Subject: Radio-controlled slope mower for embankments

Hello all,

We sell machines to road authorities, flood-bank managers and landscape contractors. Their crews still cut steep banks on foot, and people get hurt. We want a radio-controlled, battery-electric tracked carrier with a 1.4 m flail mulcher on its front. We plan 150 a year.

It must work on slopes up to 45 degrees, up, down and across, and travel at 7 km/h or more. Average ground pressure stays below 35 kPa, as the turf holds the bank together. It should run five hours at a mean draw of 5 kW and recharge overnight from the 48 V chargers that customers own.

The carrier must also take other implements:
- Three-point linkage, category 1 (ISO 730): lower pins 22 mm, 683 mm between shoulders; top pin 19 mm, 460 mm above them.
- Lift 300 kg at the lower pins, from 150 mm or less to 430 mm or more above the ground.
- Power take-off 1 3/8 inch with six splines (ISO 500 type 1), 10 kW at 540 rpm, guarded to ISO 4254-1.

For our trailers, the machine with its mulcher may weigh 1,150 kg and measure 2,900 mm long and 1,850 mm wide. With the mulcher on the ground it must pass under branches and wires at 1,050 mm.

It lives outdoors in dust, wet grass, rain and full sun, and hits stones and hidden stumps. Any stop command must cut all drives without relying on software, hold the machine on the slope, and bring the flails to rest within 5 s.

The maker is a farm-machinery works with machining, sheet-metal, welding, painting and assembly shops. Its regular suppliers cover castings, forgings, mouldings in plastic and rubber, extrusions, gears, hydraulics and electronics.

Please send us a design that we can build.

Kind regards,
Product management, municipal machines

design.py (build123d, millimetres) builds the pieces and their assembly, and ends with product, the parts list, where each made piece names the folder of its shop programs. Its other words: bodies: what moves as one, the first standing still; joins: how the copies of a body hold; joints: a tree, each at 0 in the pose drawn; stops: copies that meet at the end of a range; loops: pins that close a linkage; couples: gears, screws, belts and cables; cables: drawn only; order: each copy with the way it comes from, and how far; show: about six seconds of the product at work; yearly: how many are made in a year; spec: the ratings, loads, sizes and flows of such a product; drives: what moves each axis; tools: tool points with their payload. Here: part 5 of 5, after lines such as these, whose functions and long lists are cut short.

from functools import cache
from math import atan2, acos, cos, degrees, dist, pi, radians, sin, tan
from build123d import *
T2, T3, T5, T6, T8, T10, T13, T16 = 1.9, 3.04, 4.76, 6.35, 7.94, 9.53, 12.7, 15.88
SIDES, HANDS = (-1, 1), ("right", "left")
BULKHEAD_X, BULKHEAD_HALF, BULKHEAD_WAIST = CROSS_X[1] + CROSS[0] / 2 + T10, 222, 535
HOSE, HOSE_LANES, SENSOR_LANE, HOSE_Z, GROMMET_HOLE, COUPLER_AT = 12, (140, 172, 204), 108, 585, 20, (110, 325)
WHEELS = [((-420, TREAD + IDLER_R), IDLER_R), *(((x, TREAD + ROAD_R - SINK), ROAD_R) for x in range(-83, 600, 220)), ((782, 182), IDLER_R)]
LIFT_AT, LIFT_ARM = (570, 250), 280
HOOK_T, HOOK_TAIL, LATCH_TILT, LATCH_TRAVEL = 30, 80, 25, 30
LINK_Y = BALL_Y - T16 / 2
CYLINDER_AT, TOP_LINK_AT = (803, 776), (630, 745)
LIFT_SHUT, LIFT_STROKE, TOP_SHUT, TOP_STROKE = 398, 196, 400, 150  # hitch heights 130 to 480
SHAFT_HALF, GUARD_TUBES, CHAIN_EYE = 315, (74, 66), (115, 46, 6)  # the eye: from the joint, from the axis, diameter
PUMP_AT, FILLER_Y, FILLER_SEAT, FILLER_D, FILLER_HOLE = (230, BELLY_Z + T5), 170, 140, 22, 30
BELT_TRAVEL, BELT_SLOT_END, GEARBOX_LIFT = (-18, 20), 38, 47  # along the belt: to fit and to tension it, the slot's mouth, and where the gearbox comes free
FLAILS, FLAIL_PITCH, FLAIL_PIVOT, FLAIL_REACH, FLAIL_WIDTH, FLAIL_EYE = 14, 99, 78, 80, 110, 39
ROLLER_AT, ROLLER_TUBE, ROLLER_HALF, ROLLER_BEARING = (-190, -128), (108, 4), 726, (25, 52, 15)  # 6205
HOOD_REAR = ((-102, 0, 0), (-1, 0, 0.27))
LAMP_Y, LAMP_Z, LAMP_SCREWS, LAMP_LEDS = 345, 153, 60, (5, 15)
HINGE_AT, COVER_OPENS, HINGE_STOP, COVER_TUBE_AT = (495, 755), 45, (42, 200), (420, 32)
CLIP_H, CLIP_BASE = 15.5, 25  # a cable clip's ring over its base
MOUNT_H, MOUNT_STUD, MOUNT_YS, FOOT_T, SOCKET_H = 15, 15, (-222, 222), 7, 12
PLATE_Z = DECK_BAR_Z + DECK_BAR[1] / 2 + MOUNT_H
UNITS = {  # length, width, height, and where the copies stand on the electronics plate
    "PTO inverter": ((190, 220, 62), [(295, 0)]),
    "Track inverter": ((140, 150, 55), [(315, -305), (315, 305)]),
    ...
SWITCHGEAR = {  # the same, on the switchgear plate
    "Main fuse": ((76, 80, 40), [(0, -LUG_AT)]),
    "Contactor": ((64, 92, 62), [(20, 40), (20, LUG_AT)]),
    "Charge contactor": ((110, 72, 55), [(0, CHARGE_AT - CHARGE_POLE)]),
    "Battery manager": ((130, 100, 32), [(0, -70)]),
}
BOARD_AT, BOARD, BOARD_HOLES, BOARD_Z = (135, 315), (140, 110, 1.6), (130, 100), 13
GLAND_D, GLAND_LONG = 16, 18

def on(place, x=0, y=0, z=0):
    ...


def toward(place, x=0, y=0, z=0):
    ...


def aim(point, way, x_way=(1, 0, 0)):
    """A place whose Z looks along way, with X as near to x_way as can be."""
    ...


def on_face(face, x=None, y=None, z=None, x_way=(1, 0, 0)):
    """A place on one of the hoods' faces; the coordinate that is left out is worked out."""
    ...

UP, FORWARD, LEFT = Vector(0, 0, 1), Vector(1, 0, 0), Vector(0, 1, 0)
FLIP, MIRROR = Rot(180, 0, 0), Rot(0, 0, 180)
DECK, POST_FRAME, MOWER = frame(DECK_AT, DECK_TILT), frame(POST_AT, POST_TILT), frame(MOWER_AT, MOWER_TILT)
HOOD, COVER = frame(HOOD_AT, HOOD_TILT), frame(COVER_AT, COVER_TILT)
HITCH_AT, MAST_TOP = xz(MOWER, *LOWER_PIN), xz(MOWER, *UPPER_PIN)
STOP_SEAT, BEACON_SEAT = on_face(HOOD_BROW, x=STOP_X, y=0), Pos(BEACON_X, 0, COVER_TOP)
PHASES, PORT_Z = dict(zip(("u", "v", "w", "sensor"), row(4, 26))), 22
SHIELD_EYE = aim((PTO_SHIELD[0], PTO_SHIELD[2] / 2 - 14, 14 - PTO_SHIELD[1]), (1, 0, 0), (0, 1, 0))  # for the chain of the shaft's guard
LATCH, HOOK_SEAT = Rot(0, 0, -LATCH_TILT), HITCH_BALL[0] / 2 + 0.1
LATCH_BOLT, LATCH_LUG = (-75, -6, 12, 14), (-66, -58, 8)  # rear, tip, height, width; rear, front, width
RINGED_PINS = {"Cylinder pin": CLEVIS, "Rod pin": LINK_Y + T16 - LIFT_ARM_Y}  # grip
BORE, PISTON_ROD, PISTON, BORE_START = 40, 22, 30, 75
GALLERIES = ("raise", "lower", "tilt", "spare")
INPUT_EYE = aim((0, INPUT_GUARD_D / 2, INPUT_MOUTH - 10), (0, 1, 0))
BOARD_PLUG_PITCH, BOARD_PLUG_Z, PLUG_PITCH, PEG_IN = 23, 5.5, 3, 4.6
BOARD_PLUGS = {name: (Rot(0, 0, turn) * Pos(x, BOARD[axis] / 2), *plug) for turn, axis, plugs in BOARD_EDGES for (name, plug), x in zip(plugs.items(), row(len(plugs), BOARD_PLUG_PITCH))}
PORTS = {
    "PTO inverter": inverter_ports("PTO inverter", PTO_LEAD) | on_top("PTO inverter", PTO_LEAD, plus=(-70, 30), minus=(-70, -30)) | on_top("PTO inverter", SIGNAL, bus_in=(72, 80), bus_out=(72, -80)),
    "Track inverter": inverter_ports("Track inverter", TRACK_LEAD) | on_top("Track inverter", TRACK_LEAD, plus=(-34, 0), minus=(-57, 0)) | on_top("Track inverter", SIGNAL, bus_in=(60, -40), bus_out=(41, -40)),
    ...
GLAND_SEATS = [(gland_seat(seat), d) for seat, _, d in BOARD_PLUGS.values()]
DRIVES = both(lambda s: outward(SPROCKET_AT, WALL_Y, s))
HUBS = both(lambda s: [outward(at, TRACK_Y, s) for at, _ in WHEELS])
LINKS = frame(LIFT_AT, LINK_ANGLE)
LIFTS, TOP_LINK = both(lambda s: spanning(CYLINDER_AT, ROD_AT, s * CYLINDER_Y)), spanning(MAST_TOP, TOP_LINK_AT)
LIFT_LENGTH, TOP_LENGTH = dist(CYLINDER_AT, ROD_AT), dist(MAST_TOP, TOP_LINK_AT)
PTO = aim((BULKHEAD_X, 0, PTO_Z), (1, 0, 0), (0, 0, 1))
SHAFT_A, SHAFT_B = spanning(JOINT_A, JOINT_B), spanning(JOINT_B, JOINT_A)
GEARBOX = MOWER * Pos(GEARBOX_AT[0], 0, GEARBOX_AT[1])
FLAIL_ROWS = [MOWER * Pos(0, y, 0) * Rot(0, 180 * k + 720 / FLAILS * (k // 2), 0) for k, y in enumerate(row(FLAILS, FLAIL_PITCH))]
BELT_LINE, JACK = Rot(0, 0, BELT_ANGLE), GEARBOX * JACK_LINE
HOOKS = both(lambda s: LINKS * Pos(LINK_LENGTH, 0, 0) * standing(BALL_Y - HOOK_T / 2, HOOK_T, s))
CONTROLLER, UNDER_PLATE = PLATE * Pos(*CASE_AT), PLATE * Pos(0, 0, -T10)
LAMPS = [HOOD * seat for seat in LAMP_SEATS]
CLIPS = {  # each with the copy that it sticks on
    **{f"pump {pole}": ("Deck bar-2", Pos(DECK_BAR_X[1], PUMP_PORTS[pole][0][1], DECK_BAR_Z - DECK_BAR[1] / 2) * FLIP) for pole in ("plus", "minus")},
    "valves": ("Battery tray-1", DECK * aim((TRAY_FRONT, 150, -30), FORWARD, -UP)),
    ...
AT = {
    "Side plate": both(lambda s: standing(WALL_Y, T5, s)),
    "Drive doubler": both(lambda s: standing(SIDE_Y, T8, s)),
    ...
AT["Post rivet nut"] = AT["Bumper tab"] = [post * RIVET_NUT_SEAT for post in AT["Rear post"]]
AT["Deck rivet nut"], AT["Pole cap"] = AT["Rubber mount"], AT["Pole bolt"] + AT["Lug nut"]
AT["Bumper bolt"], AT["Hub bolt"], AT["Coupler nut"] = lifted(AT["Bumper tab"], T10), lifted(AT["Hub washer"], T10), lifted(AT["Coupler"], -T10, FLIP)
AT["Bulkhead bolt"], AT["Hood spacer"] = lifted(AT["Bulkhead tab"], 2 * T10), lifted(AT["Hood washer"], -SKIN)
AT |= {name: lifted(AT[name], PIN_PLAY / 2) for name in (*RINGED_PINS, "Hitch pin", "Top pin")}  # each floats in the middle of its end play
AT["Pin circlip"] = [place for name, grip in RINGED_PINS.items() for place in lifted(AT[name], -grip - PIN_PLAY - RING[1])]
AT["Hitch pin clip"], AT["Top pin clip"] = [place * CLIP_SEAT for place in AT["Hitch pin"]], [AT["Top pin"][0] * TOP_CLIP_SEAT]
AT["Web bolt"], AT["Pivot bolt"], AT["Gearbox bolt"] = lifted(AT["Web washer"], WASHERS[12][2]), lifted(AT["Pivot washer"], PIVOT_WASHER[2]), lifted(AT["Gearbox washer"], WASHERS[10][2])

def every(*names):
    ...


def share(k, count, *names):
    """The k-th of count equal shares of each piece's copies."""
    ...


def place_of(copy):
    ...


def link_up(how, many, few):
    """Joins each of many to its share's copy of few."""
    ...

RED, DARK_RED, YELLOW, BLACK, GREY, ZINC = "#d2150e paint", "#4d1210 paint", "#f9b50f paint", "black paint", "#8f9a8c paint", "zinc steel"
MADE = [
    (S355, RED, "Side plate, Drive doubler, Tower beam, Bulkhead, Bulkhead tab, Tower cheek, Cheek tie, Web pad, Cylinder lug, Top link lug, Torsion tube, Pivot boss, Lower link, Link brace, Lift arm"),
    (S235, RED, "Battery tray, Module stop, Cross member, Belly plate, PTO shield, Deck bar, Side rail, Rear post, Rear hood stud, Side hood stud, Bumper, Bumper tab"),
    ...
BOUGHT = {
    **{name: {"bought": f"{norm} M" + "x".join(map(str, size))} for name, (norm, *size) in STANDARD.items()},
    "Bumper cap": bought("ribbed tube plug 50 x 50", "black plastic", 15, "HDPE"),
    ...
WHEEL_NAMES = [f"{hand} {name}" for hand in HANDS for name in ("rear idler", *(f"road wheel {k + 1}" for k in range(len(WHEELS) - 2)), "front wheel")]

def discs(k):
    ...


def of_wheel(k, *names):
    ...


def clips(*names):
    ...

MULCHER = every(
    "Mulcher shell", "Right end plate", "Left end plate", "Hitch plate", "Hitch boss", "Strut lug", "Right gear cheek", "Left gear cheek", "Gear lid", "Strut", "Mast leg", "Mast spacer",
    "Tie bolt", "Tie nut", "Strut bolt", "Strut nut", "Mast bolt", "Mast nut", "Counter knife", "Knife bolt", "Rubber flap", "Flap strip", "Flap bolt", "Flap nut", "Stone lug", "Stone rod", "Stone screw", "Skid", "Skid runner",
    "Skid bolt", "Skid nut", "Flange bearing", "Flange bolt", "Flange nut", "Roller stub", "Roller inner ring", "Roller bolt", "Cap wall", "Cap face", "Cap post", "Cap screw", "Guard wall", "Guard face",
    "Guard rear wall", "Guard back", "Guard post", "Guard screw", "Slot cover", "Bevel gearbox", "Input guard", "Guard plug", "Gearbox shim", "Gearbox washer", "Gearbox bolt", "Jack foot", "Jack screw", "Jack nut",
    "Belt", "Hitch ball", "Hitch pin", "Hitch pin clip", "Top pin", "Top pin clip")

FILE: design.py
BODIES = {
    "frame": [],
    **{f"{hand} sprocket": share(k, 2, "Track output", "Sprocket hub", "Sprocket", "Sprocket bolt") + share(k, 4, "Hub washer", "Hub bolt") for k, hand in enumerate(HANDS)},
    **{f"{hand} motor rotor": share(k, 2, "Track rotor") for k, hand in enumerate(HANDS)},
    **{name: of_wheel(k, "Wheel hub", "Wheel outer ring", "Circlip", "Wheel seal", "Hub cap") + discs(k) for k, name in enumerate(WHEEL_NAMES)},
    "cover": every("Service cover", "Beacon gasket", "Beacon base", "Beacon lens", "Filter mat", "Vent spacer", "Vent panel", "Vent screw", "Vent washer", "Vent nut", "Cover tube", "Wing plate", "Cover screw", "Hinge ear")
    + ["Panel nut-2", *share(1, 2, "Hood spacer", "Hood washer"), *clips("hinge", "beacon")],
    "lower links": every("Torsion tube", "Pivot boss", "Pivot bush", "Lower link", "Link brace", "Catch hook", "Lift arm", "Rod pin") + every("Pin circlip")[-2:],
    **{f"{hand} latch": share(k, 2, "Hook latch") for k, hand in enumerate(HANDS)},
    **{f"{hand} lift {part}": share(k, 2, f"Lift {part}") for k, hand in enumerate(HANDS) for part in ("barrel", "rod")},
    "top link rod": every("Top link rod"),
    "top link barrel": every("Top link barrel"),
    "mulcher": MULCHER,
    "pto stub": ["PTO stub-1", "Shaft yoke-1", "Yoke pin-1"],
    "pto rotor": every("PTO rotor"),
    "rear cross": ["Shaft cross-1"],
    "outer shaft": every("Outer shaft"),
    "inner shaft": every("Inner shaft"),
    "outer guard": every("Outer guard"),
    "inner guard": every("Inner guard"),
    "front cross": ["Shaft cross-2"],
    "gearbox input": ["Gearbox input-1", "Shaft yoke-2", "Yoke pin-2"],
    "gearbox output": ["Gearbox output-1", "Pulley key-1", "Drive pulley-1", "Hub washer-3", "Hub bolt-3"],
    "flail rotor": every("Rotor tube", "Rotor stub", "Drive stub", "Flail lug", "Flail bush", "Flail bolt", "Flail nut", "Flange ring", "Ring screw", "Rotor pulley") + ["Pulley key-2", "Hub washer-4", "Hub bolt-4"],
    "roller": every("Roller tube", "Roller end", "Roller outer ring"),
    **{f"flail {k + 1}": [copy] for k, copy in enumerate(every("Flail"))},
    **{f"stone flap {k + 1}": [copy] for k, copy in enumerate(every("Stone flap"))},
}

KEEPERS = dict(zip(every(*RINGED_PINS, "Hitch pin", "Top pin"), every("Pin circlip", "Hitch pin clip", "Top pin clip")))

# All welds are MAG. Screws that have no locknut are set with threadlocker; pole bolts and screws in plastics are torqued dry.
JOINS = [
    *([copy, wall, "weld"] for copy in every("Battery tray", "Cross member", "Belly plate", "Tower beam", "Deck bar") for wall in every("Side plate")),
    *(join for name in ("Drive doubler", "Web pad", "Side rail", "Rear post") for join in link_up("weld", name, "Side plate")),
    *link_up("weld", "Side rail", "Rear post"),
    *link_up("weld", every("Side rail", "Tower cheek", "Cylinder lug", "Top link lug") + share(1, 2, "Bulkhead tab"), "Tower beam"),
    *link_up("weld", share(0, 2, "Bulkhead tab"), ["Cross member-2"]),
    *link_up("weld", every("Rear hood stud", "Module stop"), "Battery tray"),
    *link_up("weld", "Cheek tie", "Tower cheek"),
    *link_up("weld", "Cheek tie", every("Cylinder lug")[1::2]),
    *link_up("weld", "Side hood stud", every("Side plate")[::-1]),
    *link_up("weld", "PTO shield", "Bulkhead"),
    *link_up("weld", "Bumper tab", "Bumper"),
    *link_up("press", "Bumper cap", "Bumper"),
    *link_up("crimp", "Post rivet nut", "Rear post"),
    *link_up("crimp", "Deck rivet nut", "Deck bar"),
    *(join for name in ("Track rib", "Track roof", "Tension plate") for join in link_up("weld", name, "Track web")),
    *(join for name in ("Track upright", "Tension plate") for join in link_up("weld", name, "Track roof")),
    *(join for k in range(len(HUBS)) for join in link_up("weld", discs(k), of_wheel(k, "Wheel hub"))),
    *(join for name in ("Wheel outer ring", "Wheel seal") for join in link_up("press", name, "Wheel hub")),
    *(join for name in ("Circlip", "Hub cap") for join in link_up("snap", name, "Wheel hub")),
    *link_up("weld", every("Pivot boss", "Lift arm"), "Torsion tube"),
    *link_up("weld", "Lower link", "Pivot boss"),
    *link_up("weld", "Lower link", "Link brace"),
    *link_up("weld", "Catch hook", "Lower link"),
    *link_up("press", "Pivot bush", "Pivot boss"),
    *(join for pin, keeper in KEEPERS.items() for join in link_up("snap" if "circlip" in keeper else "clamp", [keeper], [pin])),
    *link_up("weld", every("Right end plate", "Left end plate", "Hitch plate", "Strut lug", "Stone lug", "Right gear cheek", "Left gear cheek"), "Mulcher shell"),
    *link_up("weld", "Hitch boss", "Hitch plate"),
    *link_up("weld", every("Right gear cheek", "Left gear cheek"), "Gear lid"),
    *link_up("weld", "Skid runner", "Skid"),
    *link_up("weld", every("Rotor stub", "Drive stub", "Flail lug"), "Rotor tube"),
    *link_up("weld", "Roller end", "Roller tube"),
    *link_up("press", "Roller outer ring", "Roller end"),
    *(join for pair in (("Cap wall", "Cap face"), ("Cap post", "Right end plate"), ("Guard wall", "Guard face"), ("Guard rear wall", "Guard face"), ("Guard post", "Left end plate"), ("Jack foot", "Left end plate")) for join in link_up("weld", *pair)),
    *link_up("clamp", "Input guard", "Bevel gearbox"),
    *link_up("press", "Guard plug", "Input guard"),
    *link_up("press", "Pole cap", every("Pole bolt", "Lug nut")),
    *([clip, base, "glue"] for clip, (base, _) in zip(every("Cable clip"), CLIPS.values())),
    *link_up("weld", every("Wing plate", "Hinge ear"), "Cover tube"),
    *(join for lens, base in (("White lens", "Lamp base"), ("Red lens", "Lamp base"), ("Beacon lens", "Beacon base")) for join in link_up("glue", lens, base)),
]


def hinge(name, parent, child, place, axis=(0, 1, 0), **more):
    return {"name": name, "type": "hinge", "on": parent, "moves": child, "at": on(place), "axis": axis, **more}


def slide(name, parent, child, place, **more):
    return {"name": name, "type": "slide", "on": parent, "moves": child, "at": on(place), "axis": toward(place, z=1), **more}


def spot(at, y=0):
    return Pos(at[0], y, at[1])


UPWARD = (0, -1, 0)
LIFT_RANGE, TOP_RANGE = [LIFT_SHUT - LIFT_LENGTH, LIFT_SHUT + LIFT_STROKE - LIFT_LENGTH], [TOP_SHUT - TOP_LENGTH, TOP_SHUT + TOP_STROKE - TOP_LENGTH]
JOINTS = [
    *(hinge(f"{hand} track", "frame", f"{hand} sprocket", drive) for hand, drive in zip(HANDS, DRIVES)),
    *(hinge(f"{hand} motor", "frame", f"{hand} motor rotor", motor, (1, 0, 0)) for hand, motor in zip(HANDS, AT["Track rotor"])),
    *(hinge(name, "frame", name, hub) for name, hub in zip(WHEEL_NAMES, HUBS)),
    # The disc springs press with 1.9 kN: the two pivots hold 18 N m against the cover's 10.4, and 60 N at its rear corner lift it.
    hinge("cover", "frame", "cover", spot(HINGE_AT), range=[0, COVER_OPENS], holds_by=["Friction washer-1", "Hinge ear-1"]),
    hinge("lower links", "frame", "lower links", spot(LIFT_AT), UPWARD),
    hinge("hitch", "lower links", "mulcher", spot(HITCH_AT), UPWARD),
    *(slide(f"{hand} latch", "lower links", f"{hand} latch", hook * LATCH * aim((0, HOOK_SEAT + LATCH_BOLT[2] / 2, HOOK_T / 2), -FORWARD, LEFT), range=[0, LATCH_TRAVEL], holds_by=share(k, 2, "Hook latch", "Catch hook"))
      for k, (hand, hook) in enumerate(zip(HANDS, HOOKS))),
    *(hinge(f"{hand} cylinder eye", "frame", f"{hand} lift barrel", lift) for hand, lift in zip(HANDS, LIFTS)),
    # From their stroke sensors the controller knows the shaft's joint angles: it stops the PTO where one passes 25 degrees or they differ by 10.
    slide("lift", "right lift barrel", "right lift rod", LIFTS[0], range=LIFT_RANGE, after={"top link": 0, "pto": 0}),
    slide("left lift", "left lift barrel", "left lift rod", LIFTS[1]),
    hinge("top link eye", "frame", "top link rod", spot(TOP_LINK_AT)),
    slide("top link", "top link rod", "top link barrel", TOP_LINK * FLIP, range=TOP_RANGE, after={"lift": 0, "pto": 0}),
    hinge("pto", "frame", "pto stub", PTO, (1, 0, 0), after={"lift": 0, "top link": 0}),
    hinge("pto motor", "frame", "pto rotor", PTO, (1, 0, 0)),
    hinge("rear yoke pin", "pto stub", "rear cross", SHAFT_A),
    hinge("rear cross pin", "rear cross", "outer shaft", SHAFT_A, toward(SHAFT_A, x=1)),
    slide("shaft telescope", "outer shaft", "inner shaft", SHAFT_A),
    *(hinge(f"{half} guard", f"{half} shaft", f"{half} guard", place, toward(SHAFT_A, z=1)) for half, place in (("outer", SHAFT_A), ("inner", SHAFT_B))),
    hinge("front cross pin", "inner shaft", "front cross", SHAFT_B, toward(SHAFT_B, x=1)),
    hinge("gearbox input", "mulcher", "gearbox input", GEARBOX, toward(MOWER, x=1)),
    hinge("gearbox output", "mulcher", "gearbox output", GEARBOX, UPWARD),
    hinge("flail rotor", "mulcher", "flail rotor", MOWER, UPWARD),
    hinge("roller", "mulcher", "roller", MOWER * spot(ROLLER_AT)),
    *(hinge(f"flail {k + 1}", "flail rotor", f"flail {k + 1}", place, slack=True, holds_by="load") for k, place in enumerate(AT["Flail"])),
    *(hinge(f"stone flap {k + 1}", "mulcher", f"stone flap {k + 1}", place, slack=True, holds_by="load") for k, place in enumerate(AT["Stone flap"])),
]
STOPS = [
    *({"joint": "cover", "at": at, "between": ["Hinge ear-1", "Hinge stop-1"]} for at in (0, COVER_OPENS)),
    *({"joint": "lift", "at": at, "between": ["Lift rod-1", "Lift barrel-1"]} for at in LIFT_RANGE),
    *({"joint": "top link", "at": at, "between": ["Top link rod-1", "Top link barrel-1"]} for at in TOP_RANGE),
    *({"joint": f"{hand} latch", "at": at, "between": share(k, 2, "Hook latch", "Catch hook")} for k, hand in enumerate(HANDS) for at in (0, LATCH_TRAVEL)),
]
LOOPS = [
    *({"between": [f"{hand} lift rod", "lower links"], "at": on(rod), "axis": (0, 1, 0)} for hand, rod in zip(HANDS, AT["Lift rod"])),
    {"between": ["top link barrel", "mulcher"], "at": on(TOP_LINK), "axis": (0, 1, 0)},
    *({"between": ["front cross", "gearbox input"], "at": on(SHAFT_B, y=s * 36), "axis": (0, 1, 0), "type": "ball"} for s in SIDES),
]
TRACK_RATIO, PTO_RATIO, BEVEL_RATIO = 22, 4, 3
# The mulcher runs at 540 on the PTO, which gives its rotor 2430 and its flails 41 m/s; the controller keeps it there.
# The drive has no freewheel, so the motor's spring brake, 128 N m at the stub, stops the rotor in 3 s whenever its supply is cut.
COUPLES = [
    *({"follows": f"{hand} motor", "drive": f"{hand} track", "ratio": TRACK_RATIO, "between": share(k, 2, "Track rotor", "Track output"), "unit": True} for k, hand in enumerate(HANDS)),
    *({"follows": name, "drive": f"{HANDS[k // len(WHEELS)]} track", "between": [min(discs(k), key=lambda disc: place_of(disc).position.Y), f"Sprocket-{k // len(WHEELS) + 1}"], "belt": f"Track-{k // len(WHEELS) + 1}"} for k, name in enumerate(WHEEL_NAMES)),
    {"follows": "pto motor", "drive": "pto", "ratio": PTO_RATIO, "between": ["PTO rotor-1", "PTO stub-1"], "unit": True},
    {"follows": "gearbox output", "drive": "gearbox input", "ratio": BEVEL_RATIO, "between": ["Gearbox output-1", "Gearbox input-1"], "unit": True},
    {"follows": "flail rotor", "drive": "gearbox output", "between": ["Rotor pulley-1", "Drive pulley-1"], "belt": "Belt-1"},
]
CYLINDER_PULL = round(16 * pi / 4 * (BORE**2 - PISTON_ROD**2), -2)  # newtons at 160 bar
# The left lift cylinder shares the valve of the right one, and pulls as much again; a cylinder's "brake" is its shut valve
# A track drive gives its rated torque up to 2.7 km/h, and from there its 3 kW up to the top speed.
DRIVEN = [
    *({"joint": f"{hand} track", "by": share(k, 2, "Track motor", "Track rotor"), "rated": 480, "peak": 900, "speed": 1080, "brake": True} for k, hand in enumerate(HANDS)),
    {"joint": "lift", "by": ["Lift barrel-1", "Lift rod-1"], "rated": CYLINDER_PULL, "peak": CYLINDER_PULL, "speed": 38, "brake": True},
    {"joint": "top link", "by": ["Top link rod-1", "Top link barrel-1"], "rated": CYLINDER_PULL, "peak": CYLINDER_PULL, "speed": 50, "brake": True},
    {"joint": "pto", "by": ["PTO motor-1", "PTO rotor-1"], "rated": 180, "peak": 260, "speed": 6000, "brake": True},
]


def put(copies, way, travel=300):
    """One step for each copy, all from the same way."""
    return [{"put": [copy], "from": tuple(way), "travel": travel} for copy in (every(copies) if isinstance(copies, str) else copies)]


def fit(copies, travel=60, sign=1):
    """Copies that come along their own Z; those that lie the same way go in together."""
    steps = {}
    for copy in every(copies) if isinstance(copies, str) else copies:
        steps.setdefault(tuple(round(v, 5) + 0 for v in toward(place_of(copy), z=sign)), []).append(copy)
    return [{"put": group, "from": way, "travel": travel} for way, group in steps.items()]


def together(copies, *path):
    return [{"put": list(copies), "path": [tuple(move) for move in path]}]


def group(name, first, steps, *path):
    """Built aside, and then brought in along path."""
    return [{"group": name, "steps": [{"put": [first]}, *steps]}, *together(["@" + name], *path)]


def way_of(place, x=0, y=0, z=0):
    return Vector(toward(place, x, y, z))


MOWER_UP, MOWER_AHEAD, DECK_UP = way_of(MOWER, z=1), way_of(MOWER, x=1), way_of(DECK, z=1)


def sideways(name, travel=300):
    return [step for k, s in enumerate(SIDES) for step in put(share(k, 2, name), LEFT * s, travel)]


def wheel_steps(k):
    out = LEFT * SIDES[k // len(WHEELS)]
    steps = put(discs(k)[:1], -out, 60) + put(discs(k)[1:], out, 60) + together(of_wheel(k, "Wheel outer ring", "Wheel inner ring"), out * 100)
    steps += fit(of_wheel(k, "Circlip")) + fit(of_wheel(k, "Wheel seal"), 30, -1) + fit(of_wheel(k, "Stub axle"), 120, -1) + fit(of_wheel(k, "Bearing washer")) + fit(of_wheel(k, "Bearing nut")) + fit(of_wheel(k, "Hub cap"))
    if k % len(WHEELS) == 0:
        steps += put(share(k // len(WHEELS), 2, "Idler yoke"), FORWARD, 220)
    return group(WHEEL_NAMES[k], of_wheel(k, "Wheel hub")[0], steps, out * 250)


def undercarriage_steps(k):
    out, mine = LEFT * SIDES[k], lambda *names: share(k, 2, *names)
    steps = put(mine("Track rib"), -out, 100) + put(mine("Track roof"), out) + put(mine("Tension plate"), -FORWARD, 100) + put(mine("Track upright"), UP)
    steps += [{"group": f"{HANDS[k]} tensioner", "steps": [{"put": mine("Tension screw")}, *put(mine("Tension nut"), FORWARD, 80)]}, *together([f"@{HANDS[k]} tensioner"], FORWARD * -75)]
    steps += [step for j in range(len(WHEELS)) for step in wheel_steps(k * len(WHEELS) + j)]
    steps += [step for name in ("Axle washer", "Axle nut", "Yoke washer", "Yoke bolt") for step in fit(mine(name))] + together(mine("Yoke nut"), out * 18, UP * 150)
    return group(f"{HANDS[k]} track frame", mine("Track web")[0], steps, out * 300) + fit(mine("Web washer"), 220) + fit(mine("Web bolt"), 220)


def sprocket_steps(k):
    out, mine = LEFT * SIDES[k], lambda *names: share(k, 2, *names)
    sprocket = fit(mine("Sprocket"), 100, -1) + fit(mine("Sprocket bolt"))
    steps = group(f"{HANDS[k]} sprocket", mine("Sprocket hub")[0], sprocket, out * 200)
    # The endless track is levered over its wheels with the idler drawn in
    return steps + fit(share(k, 4, "Hub washer")) + fit(share(k, 4, "Hub bolt")) + [{"put": mine("Track"), "in_place": "wound"}]


def pinned(copies):
    return [step for copy in copies for step in fit([copy], 150 if "Rod" in copy else 110) + (fit([KEEPERS[copy]], 20, -1) if "circlip" in KEEPERS[copy] else fit([KEEPERS[copy]], 60))]


def caught(k):
    """A ball drops into its hook, and pushes the latch back on its way."""
    return {"put": share(k, 2, "Hitch ball"), "from": toward(LINKS, z=1), "travel": 120, "aside": {f"Hook latch-{k + 1}": toward(HOOKS[k] * LATCH, x=-LATCH_TRAVEL)}}


FRAME_STEPS = [
    {"put": ["Side plate-1"]}, *fit(share(0, 2, "Web pad")),
    *put(every("Battery tray", "Cross member", "Belly plate", "Deck bar", "Tower beam"), LEFT, 100),
    *group("left wall", "Side plate-2", fit(share(1, 2, "Web pad")), LEFT * 100),
    *put(share(0, 2, "Bulkhead tab"), FORWARD), *put(share(1, 2, "Bulkhead tab"), UP),
    *fit("Module stop"), *sideways("Drive doubler"), *sideways("Side rail"), *sideways("Rear post"), *sideways("Tower cheek"),
    *put(every("Cylinder lug", "Top link lug"), FORWARD), *fit("Cheek tie", 150),
    *fit("Rear hood stud"), *fit("Side hood stud"), *fit("Post rivet nut"), *fit("Deck rivet nut"),
    *group("bumper", "Bumper-1", put("Bumper tab", way_of(POST_FRAME, z=1)) + fit("Bumper cap"), way_of(POST_FRAME, x=-100)),
    *fit("Bumper bolt"),
]
LINK_FRAME_STEPS = [
    *sideways("Lift arm", 120), *fit("Pivot boss"), *sideways("Lower link"), *put("Link brace", way_of(LINKS, z=1), 100),
    *(step for k in range(2) for step in together(share(k, 2, "Catch hook", "Hook latch"), way_of(LINKS, x=100))), *fit("Pivot bush"),
]
LINK_STEPS = [
    *group("link frame", "Torsion tube-1", LINK_FRAME_STEPS, FORWARD * 28 + UP * 49, FORWARD * 400), *put("Pivot shaft", LEFT, 1050),
    *(step for k, s in enumerate(SIDES) for step in together(share(k, 2, "Pivot washer"), LEFT * s * 15, FORWARD * 400)), *fit("Pivot bolt", 220),
    *(step for k in range(2) for step in together(share(k, 2, "Lift barrel", "Lift rod"), FORWARD * 50 + UP * 56, (FORWARD + UP) * 250)),
    *pinned(["Cylinder pin-1", "Cylinder pin-2", *every("Rod pin")]),
]
TRACK_DRIVE_PARTS = ("Track gearbox", "Track output", "Track motor", "Track rotor", "Track brake")
BULKHEAD_STEPS = [*put("PTO shield", FORWARD), *together(every("PTO gearbox", "PTO stub", "PTO motor", "PTO rotor", "PTO brake", "PTO cowl"), FORWARD * -150), *fit("PTO bolt"), *fit("Coupler"), *fit("Coupler nut", 30), *fit("Grommet")]
DRIVE_STEPS = [
    *group("power unit", "Valve block-1", put("Pump motor", -LEFT, 40) + put("Oil tank", LEFT, 40) + fit("Pump screw", 400), UP * 115, FORWARD * 1000), *fit("Pump bolt"),
    *(step for k, s in enumerate(SIDES) for step in together(share(k, 2, *TRACK_DRIVE_PARTS), LEFT * -s * 130, FORWARD * 800)),
    *fit("Drive bolt"),
    *group("PTO module", "Bulkhead-1", BULKHEAD_STEPS, FORWARD * 800), *fit("Bulkhead bolt", 30),
]
CONTROLLER_STEPS = [step for name in ("Loom gland", "Lead gland", "Controller board", "Board screw") for step in fit(name)]
PLATE_STEPS = [
    *fit("Filler grommet"), *fit("Heat sink"), *fit("Sink screw"), *fit("Air duct", 60, -1), *fit("Duct screw"),
    *(step for name in (*UNITS, "Unit screw", "Fan spacer", "Fan shroud", "Fan", "Fan screw") for step in fit(name)),
    *group("controller", "Controller case-1", CONTROLLER_STEPS, UP * 100), *fit("Controller lid"), *fit("Lid screw"),
]
ELECTRIC_STEPS = [
    *put("Battery pad", DECK_UP), *fit("Pad spacer"), *fit(clips("valves"), 20), *fit(clips("pump plus", "pump minus"), 20),
    *put("Battery module", DECK_UP, 400), *fit(every("Module bolt")[::2]), *fit(every("Module bolt")[1::2], 215), *fit(clips("lamps")),
    *(step for k in range(2) for step in group(f"busbar {k + 1}", f"Busbar-{k + 1}", fit(share(k, 2, "Cable lug", "Charge lug")) + fit(every("Lug bolt")[k::2]) + fit(every("Lug nut")[k::2]), DECK_UP * 200)),
    *fit("Pole bolt"), *fit("Pole cap"),
    *group("switchgear", "Switchgear plate-1", put(every(*SWITCHGEAR), DECK_UP) + fit("Switchgear screw"), DECK_UP * 200), *fit("Switchgear bolt"),
    *fit("Rubber mount"),
    *group("electronics", "Electronics plate-1", PLATE_STEPS, UP * 200),
    *fit("Plate screw"), *fit("Filler neck", 430),
]
LAMP_STEPS = [step for k in range(2) for step in together(share(k, 2, "Lamp base", "White lens", "Red lens"), way_of(LAMPS[k], z=40))]
HOOD_STEPS = [
    *group("hood", "Hood-1", LAMP_STEPS + fit("Lamp screw", 20) + fit(clips("right lamp", "left lamp"), 20) + together(every("Stop body", "Stop button"), way_of(HOOD * STOP_SEAT, z=80)) + fit(["Panel nut-1"]), way_of(HOOD, z=350)),
    *fit(share(0, 2, "Hood spacer")), *fit(share(0, 2, "Hood washer")), *fit("Hood screw"),
    *fit(["Friction washer-1", "Friction washer-3"]),
    *group("cover frame", "Cover tube-1", sideways("Hinge ear", 200) + sideways("Wing plate") + fit(clips("hinge")), UP * 200),
    *fit(["Friction washer-2", "Friction washer-4"]), *fit("Hinge washer"), *fit("Hinge bolt"), *fit("Disc spring", 25), *fit("Hinge nut", 25), *fit("Hinge stop"), *fit("Hinge stop nut", 25),
    *group("service cover", "Service cover-1", fit("Filter mat") + fit("Vent spacer") + fit("Vent panel") + fit("Vent screw") + fit("Vent washer", 20) + fit("Vent nut", 20) + fit(clips("beacon"), 20) + fit("Beacon gasket") + together(every("Beacon base", "Beacon lens"), way_of(COVER, z=60)) + fit(["Panel nut-2"]), way_of(COVER, z=250)),
    *fit(share(1, 2, "Hood spacer")), *fit(share(1, 2, "Hood washer")), *fit("Cover screw"),
]
ROTOR_STEPS = [
    *fit("Rotor stub"), *fit("Drive stub"),
    *(step for k, place in enumerate(FLAIL_ROWS) for step in together(share(k, FLAILS, "Flail lug"), way_of(place, x=60))),
    *(step for k, place in enumerate(FLAIL_ROWS) for step in group(f"flail {k + 1}", f"Flail-{k + 1}", fit(share(k, FLAILS, "Flail bush")), way_of(place, x=60))),
    *fit("Flail bolt", 80), *fit("Flail nut", 25),
]
ROLLER_STEPS = [*fit("Roller end"), *(step for k, s in enumerate(SIDES) for step in together(share(k, 2, "Roller outer ring", "Roller inner ring"), LEFT * s * 60)), *fit("Roller stub")]
MULCHER_STEPS = [
    *put("Right end plate", -LEFT), *put("Left end plate", LEFT),
    *put(every("Hitch plate", "Strut lug", "Right gear cheek", "Left gear cheek", "Gear lid"), MOWER_UP), *fit("Hitch boss"),
    *put("Stone lug", -MOWER_UP), *fit("Cap post"), *fit("Guard post"), *put("Jack foot", -LEFT, 60),
    *put("Counter knife", -MOWER_UP), *fit("Knife bolt"),
    *group("rotor", "Rotor tube-1", ROTOR_STEPS, MOWER_UP * -400),
    *(step for k, s in enumerate(SIDES) for step in together(share(k, 2, "Flange bearing", "Flange ring"), LEFT * s * 150)),
    *put("Slot cover", -MOWER_UP, 200), *fit("Flange bolt"), *(step for copy in every("Flange nut") for step in together([copy], way_of(place_of(copy), z=24), MOWER_UP * -200)), *fit("Ring screw", 20),
    *put("Stone flap", -MOWER_UP), *put("Stone rod", LEFT, 1550), *fit("Stone screw", 20),
    *group("roller", "Roller tube-1", ROLLER_STEPS, MOWER_UP * -200),
    *(step for k, s in enumerate(SIDES) for step in group(f"{HANDS[k]} skid", f"Skid-{k + 1}", put(share(k, 2, "Skid runner"), -MOWER_UP, 60), LEFT * s * 150)),
    *fit("Skid bolt"), *fit("Roller bolt"),
    *(step for copy, way in zip(every("Skid nut"), (way_of(MOWER, -300, 0, -75), MOWER_UP * -200) * 2) for step in together([copy], way_of(place_of(copy), z=20), way)),
    *fit("Rubber flap"), *fit("Flap strip"), *fit("Flap bolt"), *together(every("Flap nut"), MOWER_AHEAD * 15, MOWER_UP * -200),
    *together(every("Bevel gearbox", "Gearbox input", "Gearbox output"), way_of(JACK, z=GEARBOX_LIFT), MOWER_AHEAD * -300), *put("Gearbox shim", -MOWER_AHEAD, 200), *put("Guard back", LEFT, 150),
    *fit("Gearbox washer", 30), *fit("Gearbox bolt", 30), *group("belt jack", "Jack screw-1", fit("Jack nut", 90, -1), way_of(JACK, z=100)), *fit("Input guard", 150),
    *put("Pulley key", MOWER_AHEAD, 20), *fit("Drive pulley"), *fit("Rotor pulley"), *fit(every("Hub washer")[2:]), *fit(every("Hub bolt")[2:]),
    {"put": every("Belt"), "in_place": "wound"},  # it is laid over the pulleys with the gearbox let down, and the jack screw tensions it
    *group("belt guard", "Guard face-1", put(every("Guard wall", "Guard rear wall"), -LEFT), LEFT * 200), *fit("Guard screw"),
    *group("bearing cap", "Cap face-1", put("Cap wall", LEFT), LEFT * -100), *fit("Cap screw"),
    *sideways("Strut", 100), *fit("Strut bolt"), *(step for copy in every("Strut nut") for step in together([copy], way_of(place_of(copy), z=32), MOWER_AHEAD * 400)),
    *put("Mast spacer", MOWER_UP, 100),
    *put("Mast leg", -MOWER_AHEAD), *fit("Mast bolt"), *fit("Mast nut", 25), *fit("Tie bolt", 110), *fit("Tie nut", 30),
]
# The yokes' push pins are pressed as the shaft goes on
COUPLING_STEPS = [
    *together(every("Shaft yoke", "Shaft cross", "Outer shaft", "Inner shaft", "Outer guard", "Inner guard"), FORWARD * 300), *fit(["Yoke pin-1"], 70),
    *group("mulcher", "Mulcher shell-1", MULCHER_STEPS, MOWER_AHEAD * 400), caught(0), caught(1), *pinned(every("Hitch pin")), *together(["Yoke pin-2"], way_of(AT["Yoke pin"][1], z=130), MOWER_AHEAD * -180, UP * 600), *fit("Guard plug", 30),
    *together(every("Top link rod", "Top link barrel"), UP * 200), *pinned(["Cylinder pin-3", "Top pin-1"]),
]

BEND = 3.8  # a cable's bend radius, in diameters
BODY_OF = {copy: body for body, copies in BODIES.items() for copy in copies}


def socket(name):
    """For "Copy-1 port": the body that carries it, its mouth, the way that it looks, and its cable's diameter."""
    copy, _, port = name.rpartition(" ")
    (at, way, d), place = PORTS[copy.rpartition("-")[0]][port], place_of(copy)
    way = way_of(place, *way)
    return BODY_OF.get(copy, "frame"), Vector(on(place, *at)) + way * SOCKET_H, way, d


def rounded(line, r):
    """The points where a line's straights and bends meet, each with its body and heading."""
    line = [(body, Vector(point)) for body, point in line]
    ways = [(b - a).normalized() for (_, a), (_, b) in zip(line, line[1:])]
    through = [(*line[0], ways[0])]
    for (body, corner), before, after in zip(line[1:], ways, ways[1:]):
        cut = r * tan(radians(before.get_angle(after)) / 2)
        if cut > 0.5:
            through += [(body, corner - before * cut, before), (body, corner + after * cut, after)]
    return [[body, tuple(point), tuple(way)] for body, point, way in (*through, (*line[-1], ways[-1]))]


def cable(finish, start, end, *corners, leads=(0, 0)):
    """It leaves each socket straight, by its lead or one bend's radius, and goes round the corners: points of the frame, or (body, point)."""
    (near, a, a_way, a_d), (far, b, b_way, b_d) = socket(start), socket(end)
    d = max(a_d, b_d)
    a_lead, b_lead = (lead or BEND * d + 2 for lead in leads)
    corners = [corner if isinstance(corner[0], str) else ("frame", corner) for corner in corners]
    line = [(near, a), (near, a + a_way * a_lead), *corners, (far, b + b_way * b_lead), (far, b)]
    return {"d": d, "finish": finish, "through": rounded(line, BEND * d)}


def arch(finish, start, end, rise, *corners):
    """Between sockets that look the same way, standing out by rise beyond the further one."""
    (_, a, way, _), (_, b, _, _) = socket(start), socket(end)
    level = max(a.dot(way), b.dot(way)) + rise
    return cable(finish, start, end, *corners, leads=(level - a.dot(way), level - b.dot(way)))


def link(finish, start, end):
    (_, a, way, d), (_, b, _, _) = socket(start), socket(end)
    return cable(finish, start, end, leads=((b - a).dot(way) / 3,) * 2)


def hose(row, side, end, *corners, lead=0):
    """From a gallery of the valve block to a lane of its own, and through the bulkhead."""
    start, y = f"Valve block-1 {GALLERIES[row]}_{HANDS[side > 0]}", side * HOSE_LANES[-1 - row]
    z = socket(start)[1].Z
    return cable(HOSE_BLACK, start, end, (HOSE_X, y, z), (HOSE_X, y, HOSE_Z), *corners, leads=(HOSE_X - socket(start)[1].X, lead))


def sensor_lead(port, side, end, *corners, lead=0):
    start, y = f"Valve block-1 {port}", side * SENSOR_LANE
    z = socket(start)[1].Z
    return cable(GREY_LOOM, start, end, (SENSOR_X, side * SENSOR_SIDE, z), (SENSOR_X, side * SENSOR_SIDE, HOSE_Z), (BULKHEAD_X - 50, y, HOSE_Z), *corners, leads=(SENSOR_X - socket(start)[1].X, lead))


def from_board(plug, end, *corners, lead=0, straight=0):
    """Out through the plug's gland."""
    seat, d = GLAND_SEATS[list(BOARD_PLUGS).index(plug)]
    start = f"Controller board-1 {plug}"
    inside = dist(on(CONTROLLER * seat), socket(start)[1])
    return cable(GREY_LOOM, start, end, *corners, leads=(inside + GLAND_LONG + BEND * d + straight, lead))


def chain(guard, side, body, eye):
    """Keeps a half of the shaft's guard from turning; it hangs slack."""
    (z, r, _), place = CHAIN_EYE, AT[guard.capitalize()][0]
    a, b = Vector(on(place, side * r, 0, z)), Vector(on(eye))
    way = -way_of(eye, z=1) * (1 if body == "frame" else -1)
    return {"d": 4, "finish": ZINC, "through": [[guard, tuple(a), (0, -1, 0)], [body, tuple((a + b) / 2 - LEFT * 40 - UP * 70), tuple((b - a).normalized())], [body, tuple(b), tuple(-way)]]}


def over_deck(u, y, w):
    return on(DECK, u, y, w)

def clipped(name, half=45):
    """The ends of a straight run through a clip."""
    body = BODY_OF.get(clips(name)[0], "frame")
    return [(body, on(CLIPS[name][1], x, 0, CLIP_H)) for x in (-half, half)]


def in_cover(x, y, z):
    return "cover", on(COVER, x, y, z)


PLUS, MINUS, PHASE, GREY_LOOM, HOSE_BLACK = "red rubber", "black rubber", "orange rubber", "grey rubber", "black rubber"
HOSE_X, SENSOR_X, SENSOR_SIDE, LOOM_Z = 350, 378, 130, PLATE_Z + T10 + BOARD_Z + BOARD_PLUG_Z
POLES = (("plus", PLUS), ("minus", MINUS))
# Rails:
#   48 V, 400 A: four modules, busbars, main fuse, a 500 A contactor in each pole, distribution box (120 mm2). Its branches feed the PTO inverter
#     (350 A peak, 50 mm2), two track inverters (140 A peak, 250 A in the phases, 25 mm2) and the pump controller (60 A, 10 mm2).
#     The battery manager holds their sum to 400 A, and to 700 A for 10 s. It closes the minus contactor, fills the inverters
#     through its precharge lead to the plus contactor's load side, and only then closes that one.
#   48 V, 100 A: charging socket, charge contactor, busbars (25 mm2). The socket's pilot wakes the battery manager, which closes the
#     charge contactor and holds the main ones open: key, radio and stop button have no part in it.
#   48 V, 10 A: taps ahead of the contactors, fused at the main fuse's holder; battery manager, key switch, converter.
#   12 V, 20 A: converter, controller board, where a 7.5 A fuse feeds all but the safe 12 V. The board makes 3.3 V for its microcontroller and its CAN transceiver.
#   12 V safe, 10 A: from the converter through a fuse of its own and two relays in series on the board, one on each break contact of the stop button.
# Loads and their drivers:
#   track and PTO motors: three phases from their inverters; encoder, thermistor and brake coil by the sensor cable
#   three brake coils, 1.7 A each, and the inverters' torque enable: the safe 12 V, by the drives' bus cable
#   pump motor: two leads from the pump controller, which reverses it; four valve coils of 1 A on the safe 12 V and the board's outputs, by the valve loom
#   stroke sensors of lift and top link: 12 V and CAN by the valve loom, and on from the valve block
#   contactor coils, 0.3 A each: the board's outputs, through one break contact of the stop button each, by the battery loom
#   fan 2 A, lamps 0.5 A, beacon 0.4 A: the board's outputs
#   radio receiver, slope sensor, inverters, pump controller, battery manager: 12 V and CAN from the board
#   speed relay in the PTO inverter: its contact lies in series with the receiver's stop relay, by two ways of the drives' bus cable
#   The stop button, the receiver's stop relay and the speed relay drop both contactors and both relays: with no software in the way,
#     the drives lose their supply, the three spring brakes close and the valves shut.
CABLES = [
    link(PLUS, "Cable lug-2 lead", "Main fuse-1 battery"),
    cable(PLUS, "Main fuse-1 load", "Contactor-1 battery", leads=(78, 104)),
    link(MINUS, "Cable lug-1 lead", "Contactor-2 battery"),
    cable(PLUS, "Contactor-1 load", "Distribution box-1 plus", leads=(170, 100)),
    cable(MINUS, "Contactor-2 load", "Distribution box-1 minus", leads=(160, 75)),
    *(arch(finish, f"Distribution box-1 pto_{pole}", f"PTO inverter-1 {pole}", 54) for pole, finish in POLES),
    *(arch(finish, f"Distribution box-1 {hand}_{pole}", f"Track inverter-{k + 1} {pole}", 44) for k, hand in enumerate(HANDS) for pole, finish in POLES),
    *(arch(finish, f"Distribution box-1 pump_{pole}", f"Pump controller-1 {pole}", rise) for (pole, finish), rise in zip(POLES, (32, 32))),
    *(link(finish, f"Charge lug-{k} lead", f"Charge contactor-1 battery_{pole}") for (pole, finish), k in zip(POLES, (2, 1))),
    *(cable(finish, f"Charge contactor-1 {pole}", f"Charging socket-1 {pole}", leads=(170, 60)) for pole, finish in POLES),
    cable(GREY_LOOM, "Charge contactor-1 pilot", "Charging socket-1 pilot", over_deck(520, -270, 300), leads=(25, 60)),
    arch(GREY_LOOM, "Battery manager-1 charge", "Charge contactor-1 coil", 42),
    *(arch(GREY_LOOM if lead == "sensor" else PHASE, f"PTO inverter-1 {lead}", f"PTO motor-1 {lead}", 62) for lead in PHASES),
    *(arch(GREY_LOOM if lead == "sensor" else PHASE, f"Track inverter-{k} {lead}", f"Track motor-{k} {lead}", 44) for k in (1, 2) for lead in PHASES),
    *(cable(finish, f"Pump controller-1 motor_{pole}", f"Pump motor-1 {pole}", (435, y, z), (PUMP_AT[0], y, z), leads=(55, 0)) for pole, finish in POLES for _, (_, y, z) in clipped(f"pump {pole}")[:1]),
    arch(PLUS, "Main fuse-1 tap", "Battery manager-1 plus", 50),
    arch(MINUS, "Contactor-2 tap", "Battery manager-1 minus", 25),
    arch(PLUS, "Battery manager-1 precharge", "Contactor-1 load_tap", 25),
    *(arch(GREY_LOOM, f"Battery manager-1 coil_{pole}", f"Contactor-{k + 1} coil", 28) for k, (pole, _) in enumerate(POLES)),
    arch(GREY_LOOM, "Battery manager-1 cells", "Battery module-4 cells_in", 30),
    *(arch(GREY_LOOM, f"Battery module-{k + 1} cells_out", f"Battery module-{k} cells_in", 25 if k > 1 else 55) for k in (3, 2, 1)),
    cable(GREY_LOOM, "Battery manager-1 key", "Key switch-1 feed", over_deck(480, 110, 304), leads=(36, 110)),
    arch(GREY_LOOM, "Key switch-1 out", "Converter-1 feed", 36),
    from_board("supply", "Converter-1 out", (158, 184.6, 818), (230, 202, 818), lead=32),
    from_board("battery", "Battery manager-1 board", (-20, 184.6, LOOM_Z), over_deck(590, 185, 275), over_deck(450, 130, 316), lead=47),
    from_board("fan", "Fan-1 lead", (112, 96, LOOM_Z), (184, 96, LOOM_Z), (184, -120, LOOM_Z), lead=25),
    from_board("radio", "Radio receiver-1 lead", (135, 184.6, 810), lead=34),
    arch(GREY_LOOM, "Radio receiver-1 bus_out", "Slope sensor-1 lead", 25, (190, 70, 800), (190, -110, 800)),
    from_board("drives", "Track inverter-2 bus_in", (375, 215, LOOM_Z), (375, 215, 821), lead=25, straight=3),
    arch(GREY_LOOM, "Track inverter-2 bus_out", "PTO inverter-1 bus_in", 25),
    arch(GREY_LOOM, "PTO inverter-1 bus_out", "Pump controller-1 bus_in", 25),
    arch(GREY_LOOM, "Pump controller-1 bus_out", "Track inverter-1 bus_in", 25),
    from_board("lamps", "Lamp base-2 left", (-120, 392, LOOM_Z), *clipped("lamps"), lead=60),
    cable(GREY_LOOM, "Lamp base-2 right", "Lamp base-1 left", *clipped("left lamp", 40), on(HOOD * on_face(HOOD_REAR, y=0, z=LAMP_Z), z=-60), *clipped("right lamp", 40), leads=(40, 40)),
    from_board("stop", "Stop body-1 lead", (-90, 280, 774), lead=25),
    from_board("valves", "Valve block-1 coils", (-10.4, 349.5, 640), *clipped("valves", 70), lead=75),
    from_board("beacon", "Beacon base-1 lead", (-2.8, 280.5, 796), (230, 388, 796), (400, 392, LOOM_Z), (455, 380, 745), *clipped("hinge", 42), in_cover(300, 200, 128), lead=170),
    # Both rod ends are on one gallery, and raise the links; both piston ends are on the other
    *(hose(row, s, f"Lift barrel-{k + 1} {port}", (590, s * HOSE_LANES[-1 - row], HOSE_Z), lead=60) for k, s in enumerate(SIDES) for row, port in enumerate(("rod", "piston"))),
    *(hose(2, s, f"Top link barrel-1 {port}", (625, s * HOSE_LANES[0], HOSE_Z), (625, s * 70, 850), lead=50) for port, s in zip(("piston", "rod"), SIDES)),
    *(cable(HOSE_BLACK, f"Valve block-1 spare_{hand}", f"Coupler-{k + 1} hose", leads=(40, 40)) for k, hand in enumerate(HANDS)),
    sensor_lead("lift_sensor", -1, "Lift barrel-1 sensor", (610, -SENSOR_LANE, HOSE_Z), lead=60),
    sensor_lead("tilt_sensor", 1, "Top link barrel-1 sensor", (605, SENSOR_LANE, HOSE_Z), (605, 55, 850), lead=50),
    chain("outer guard", 1, "frame", AT["PTO shield"][0] * SHIELD_EYE),
    chain("inner guard", -1, "mulcher", AT["Input guard"][0] * INPUT_EYE),
]


def turning(pto):
    """The chains hold the guard still while the shaft turns in it."""
    return {"pto": pto, "outer guard": -pto, "inner guard": -pto}


product = {
    "name": "Radio-controlled battery-electric tracked slope mower with flail mulcher",
    "yearly": 150,
    "pieces": {**{name: {"folder": name.lower().replace(" ", "_"), "material": material, "finish": finish} for material, finish, names in MADE for name in names.split(", ")}, **BOUGHT},
    "bodies": BODIES,
    "joins": JOINS,
    "joints": JOINTS,
    "stops": STOPS,
    "loops": LOOPS,
    "couples": COUPLES,
    "drives": DRIVEN,
    "tools": [{"on": "Lower link-1", "at": on(spot(HITCH_AT)), "payload_kg": 300}],
    "cables": CABLES,
    "order": [*FRAME_STEPS, *undercarriage_steps(0), *undercarriage_steps(1), *DRIVE_STEPS, *LINK_STEPS, *sprocket_steps(0), *sprocket_steps(1), *ELECTRIC_STEPS, *COUPLING_STEPS, *HOOD_STEPS],
    "show": [
        {"move": {"lift": 55, "top link": 0, **turning(180)}, "seconds": 1.5},
        {"move": {"lift": 55, "top link": 0, **turning(900), "right track": 360, "left track": 360}, "seconds": 2, "steady": True},
        {"move": {"lift": LIFT_RANGE[0] + 5, "top link": -30, **turning(900)}, "seconds": 1.5},
        {"move": {"lift": 0, "top link": 0, **turning(900), "right track": 540, "left track": 180}, "seconds": 1.5},
    ],
    "spec": {
        "grams": 965000,  # 815 kg of carrier and 150 kg of mulcher
        "size": [2620, 1680, 910],
        "volts": 48, "watts": 5000, "run_hours": 5,
        "loads": [
            *({"on": link, "newtons": 1500, "way": (0, 0, -1), "at": on(spot(HITCH_AT, s * LINK_Y))} for s, link in zip(SIDES, every("Lower link"))),
            *({"joint": drive["joint"], "newton_metres": drive["peak"]} for drive in DRIVEN if drive["joint"] in ("right track", "pto")),
        ],
    },
}
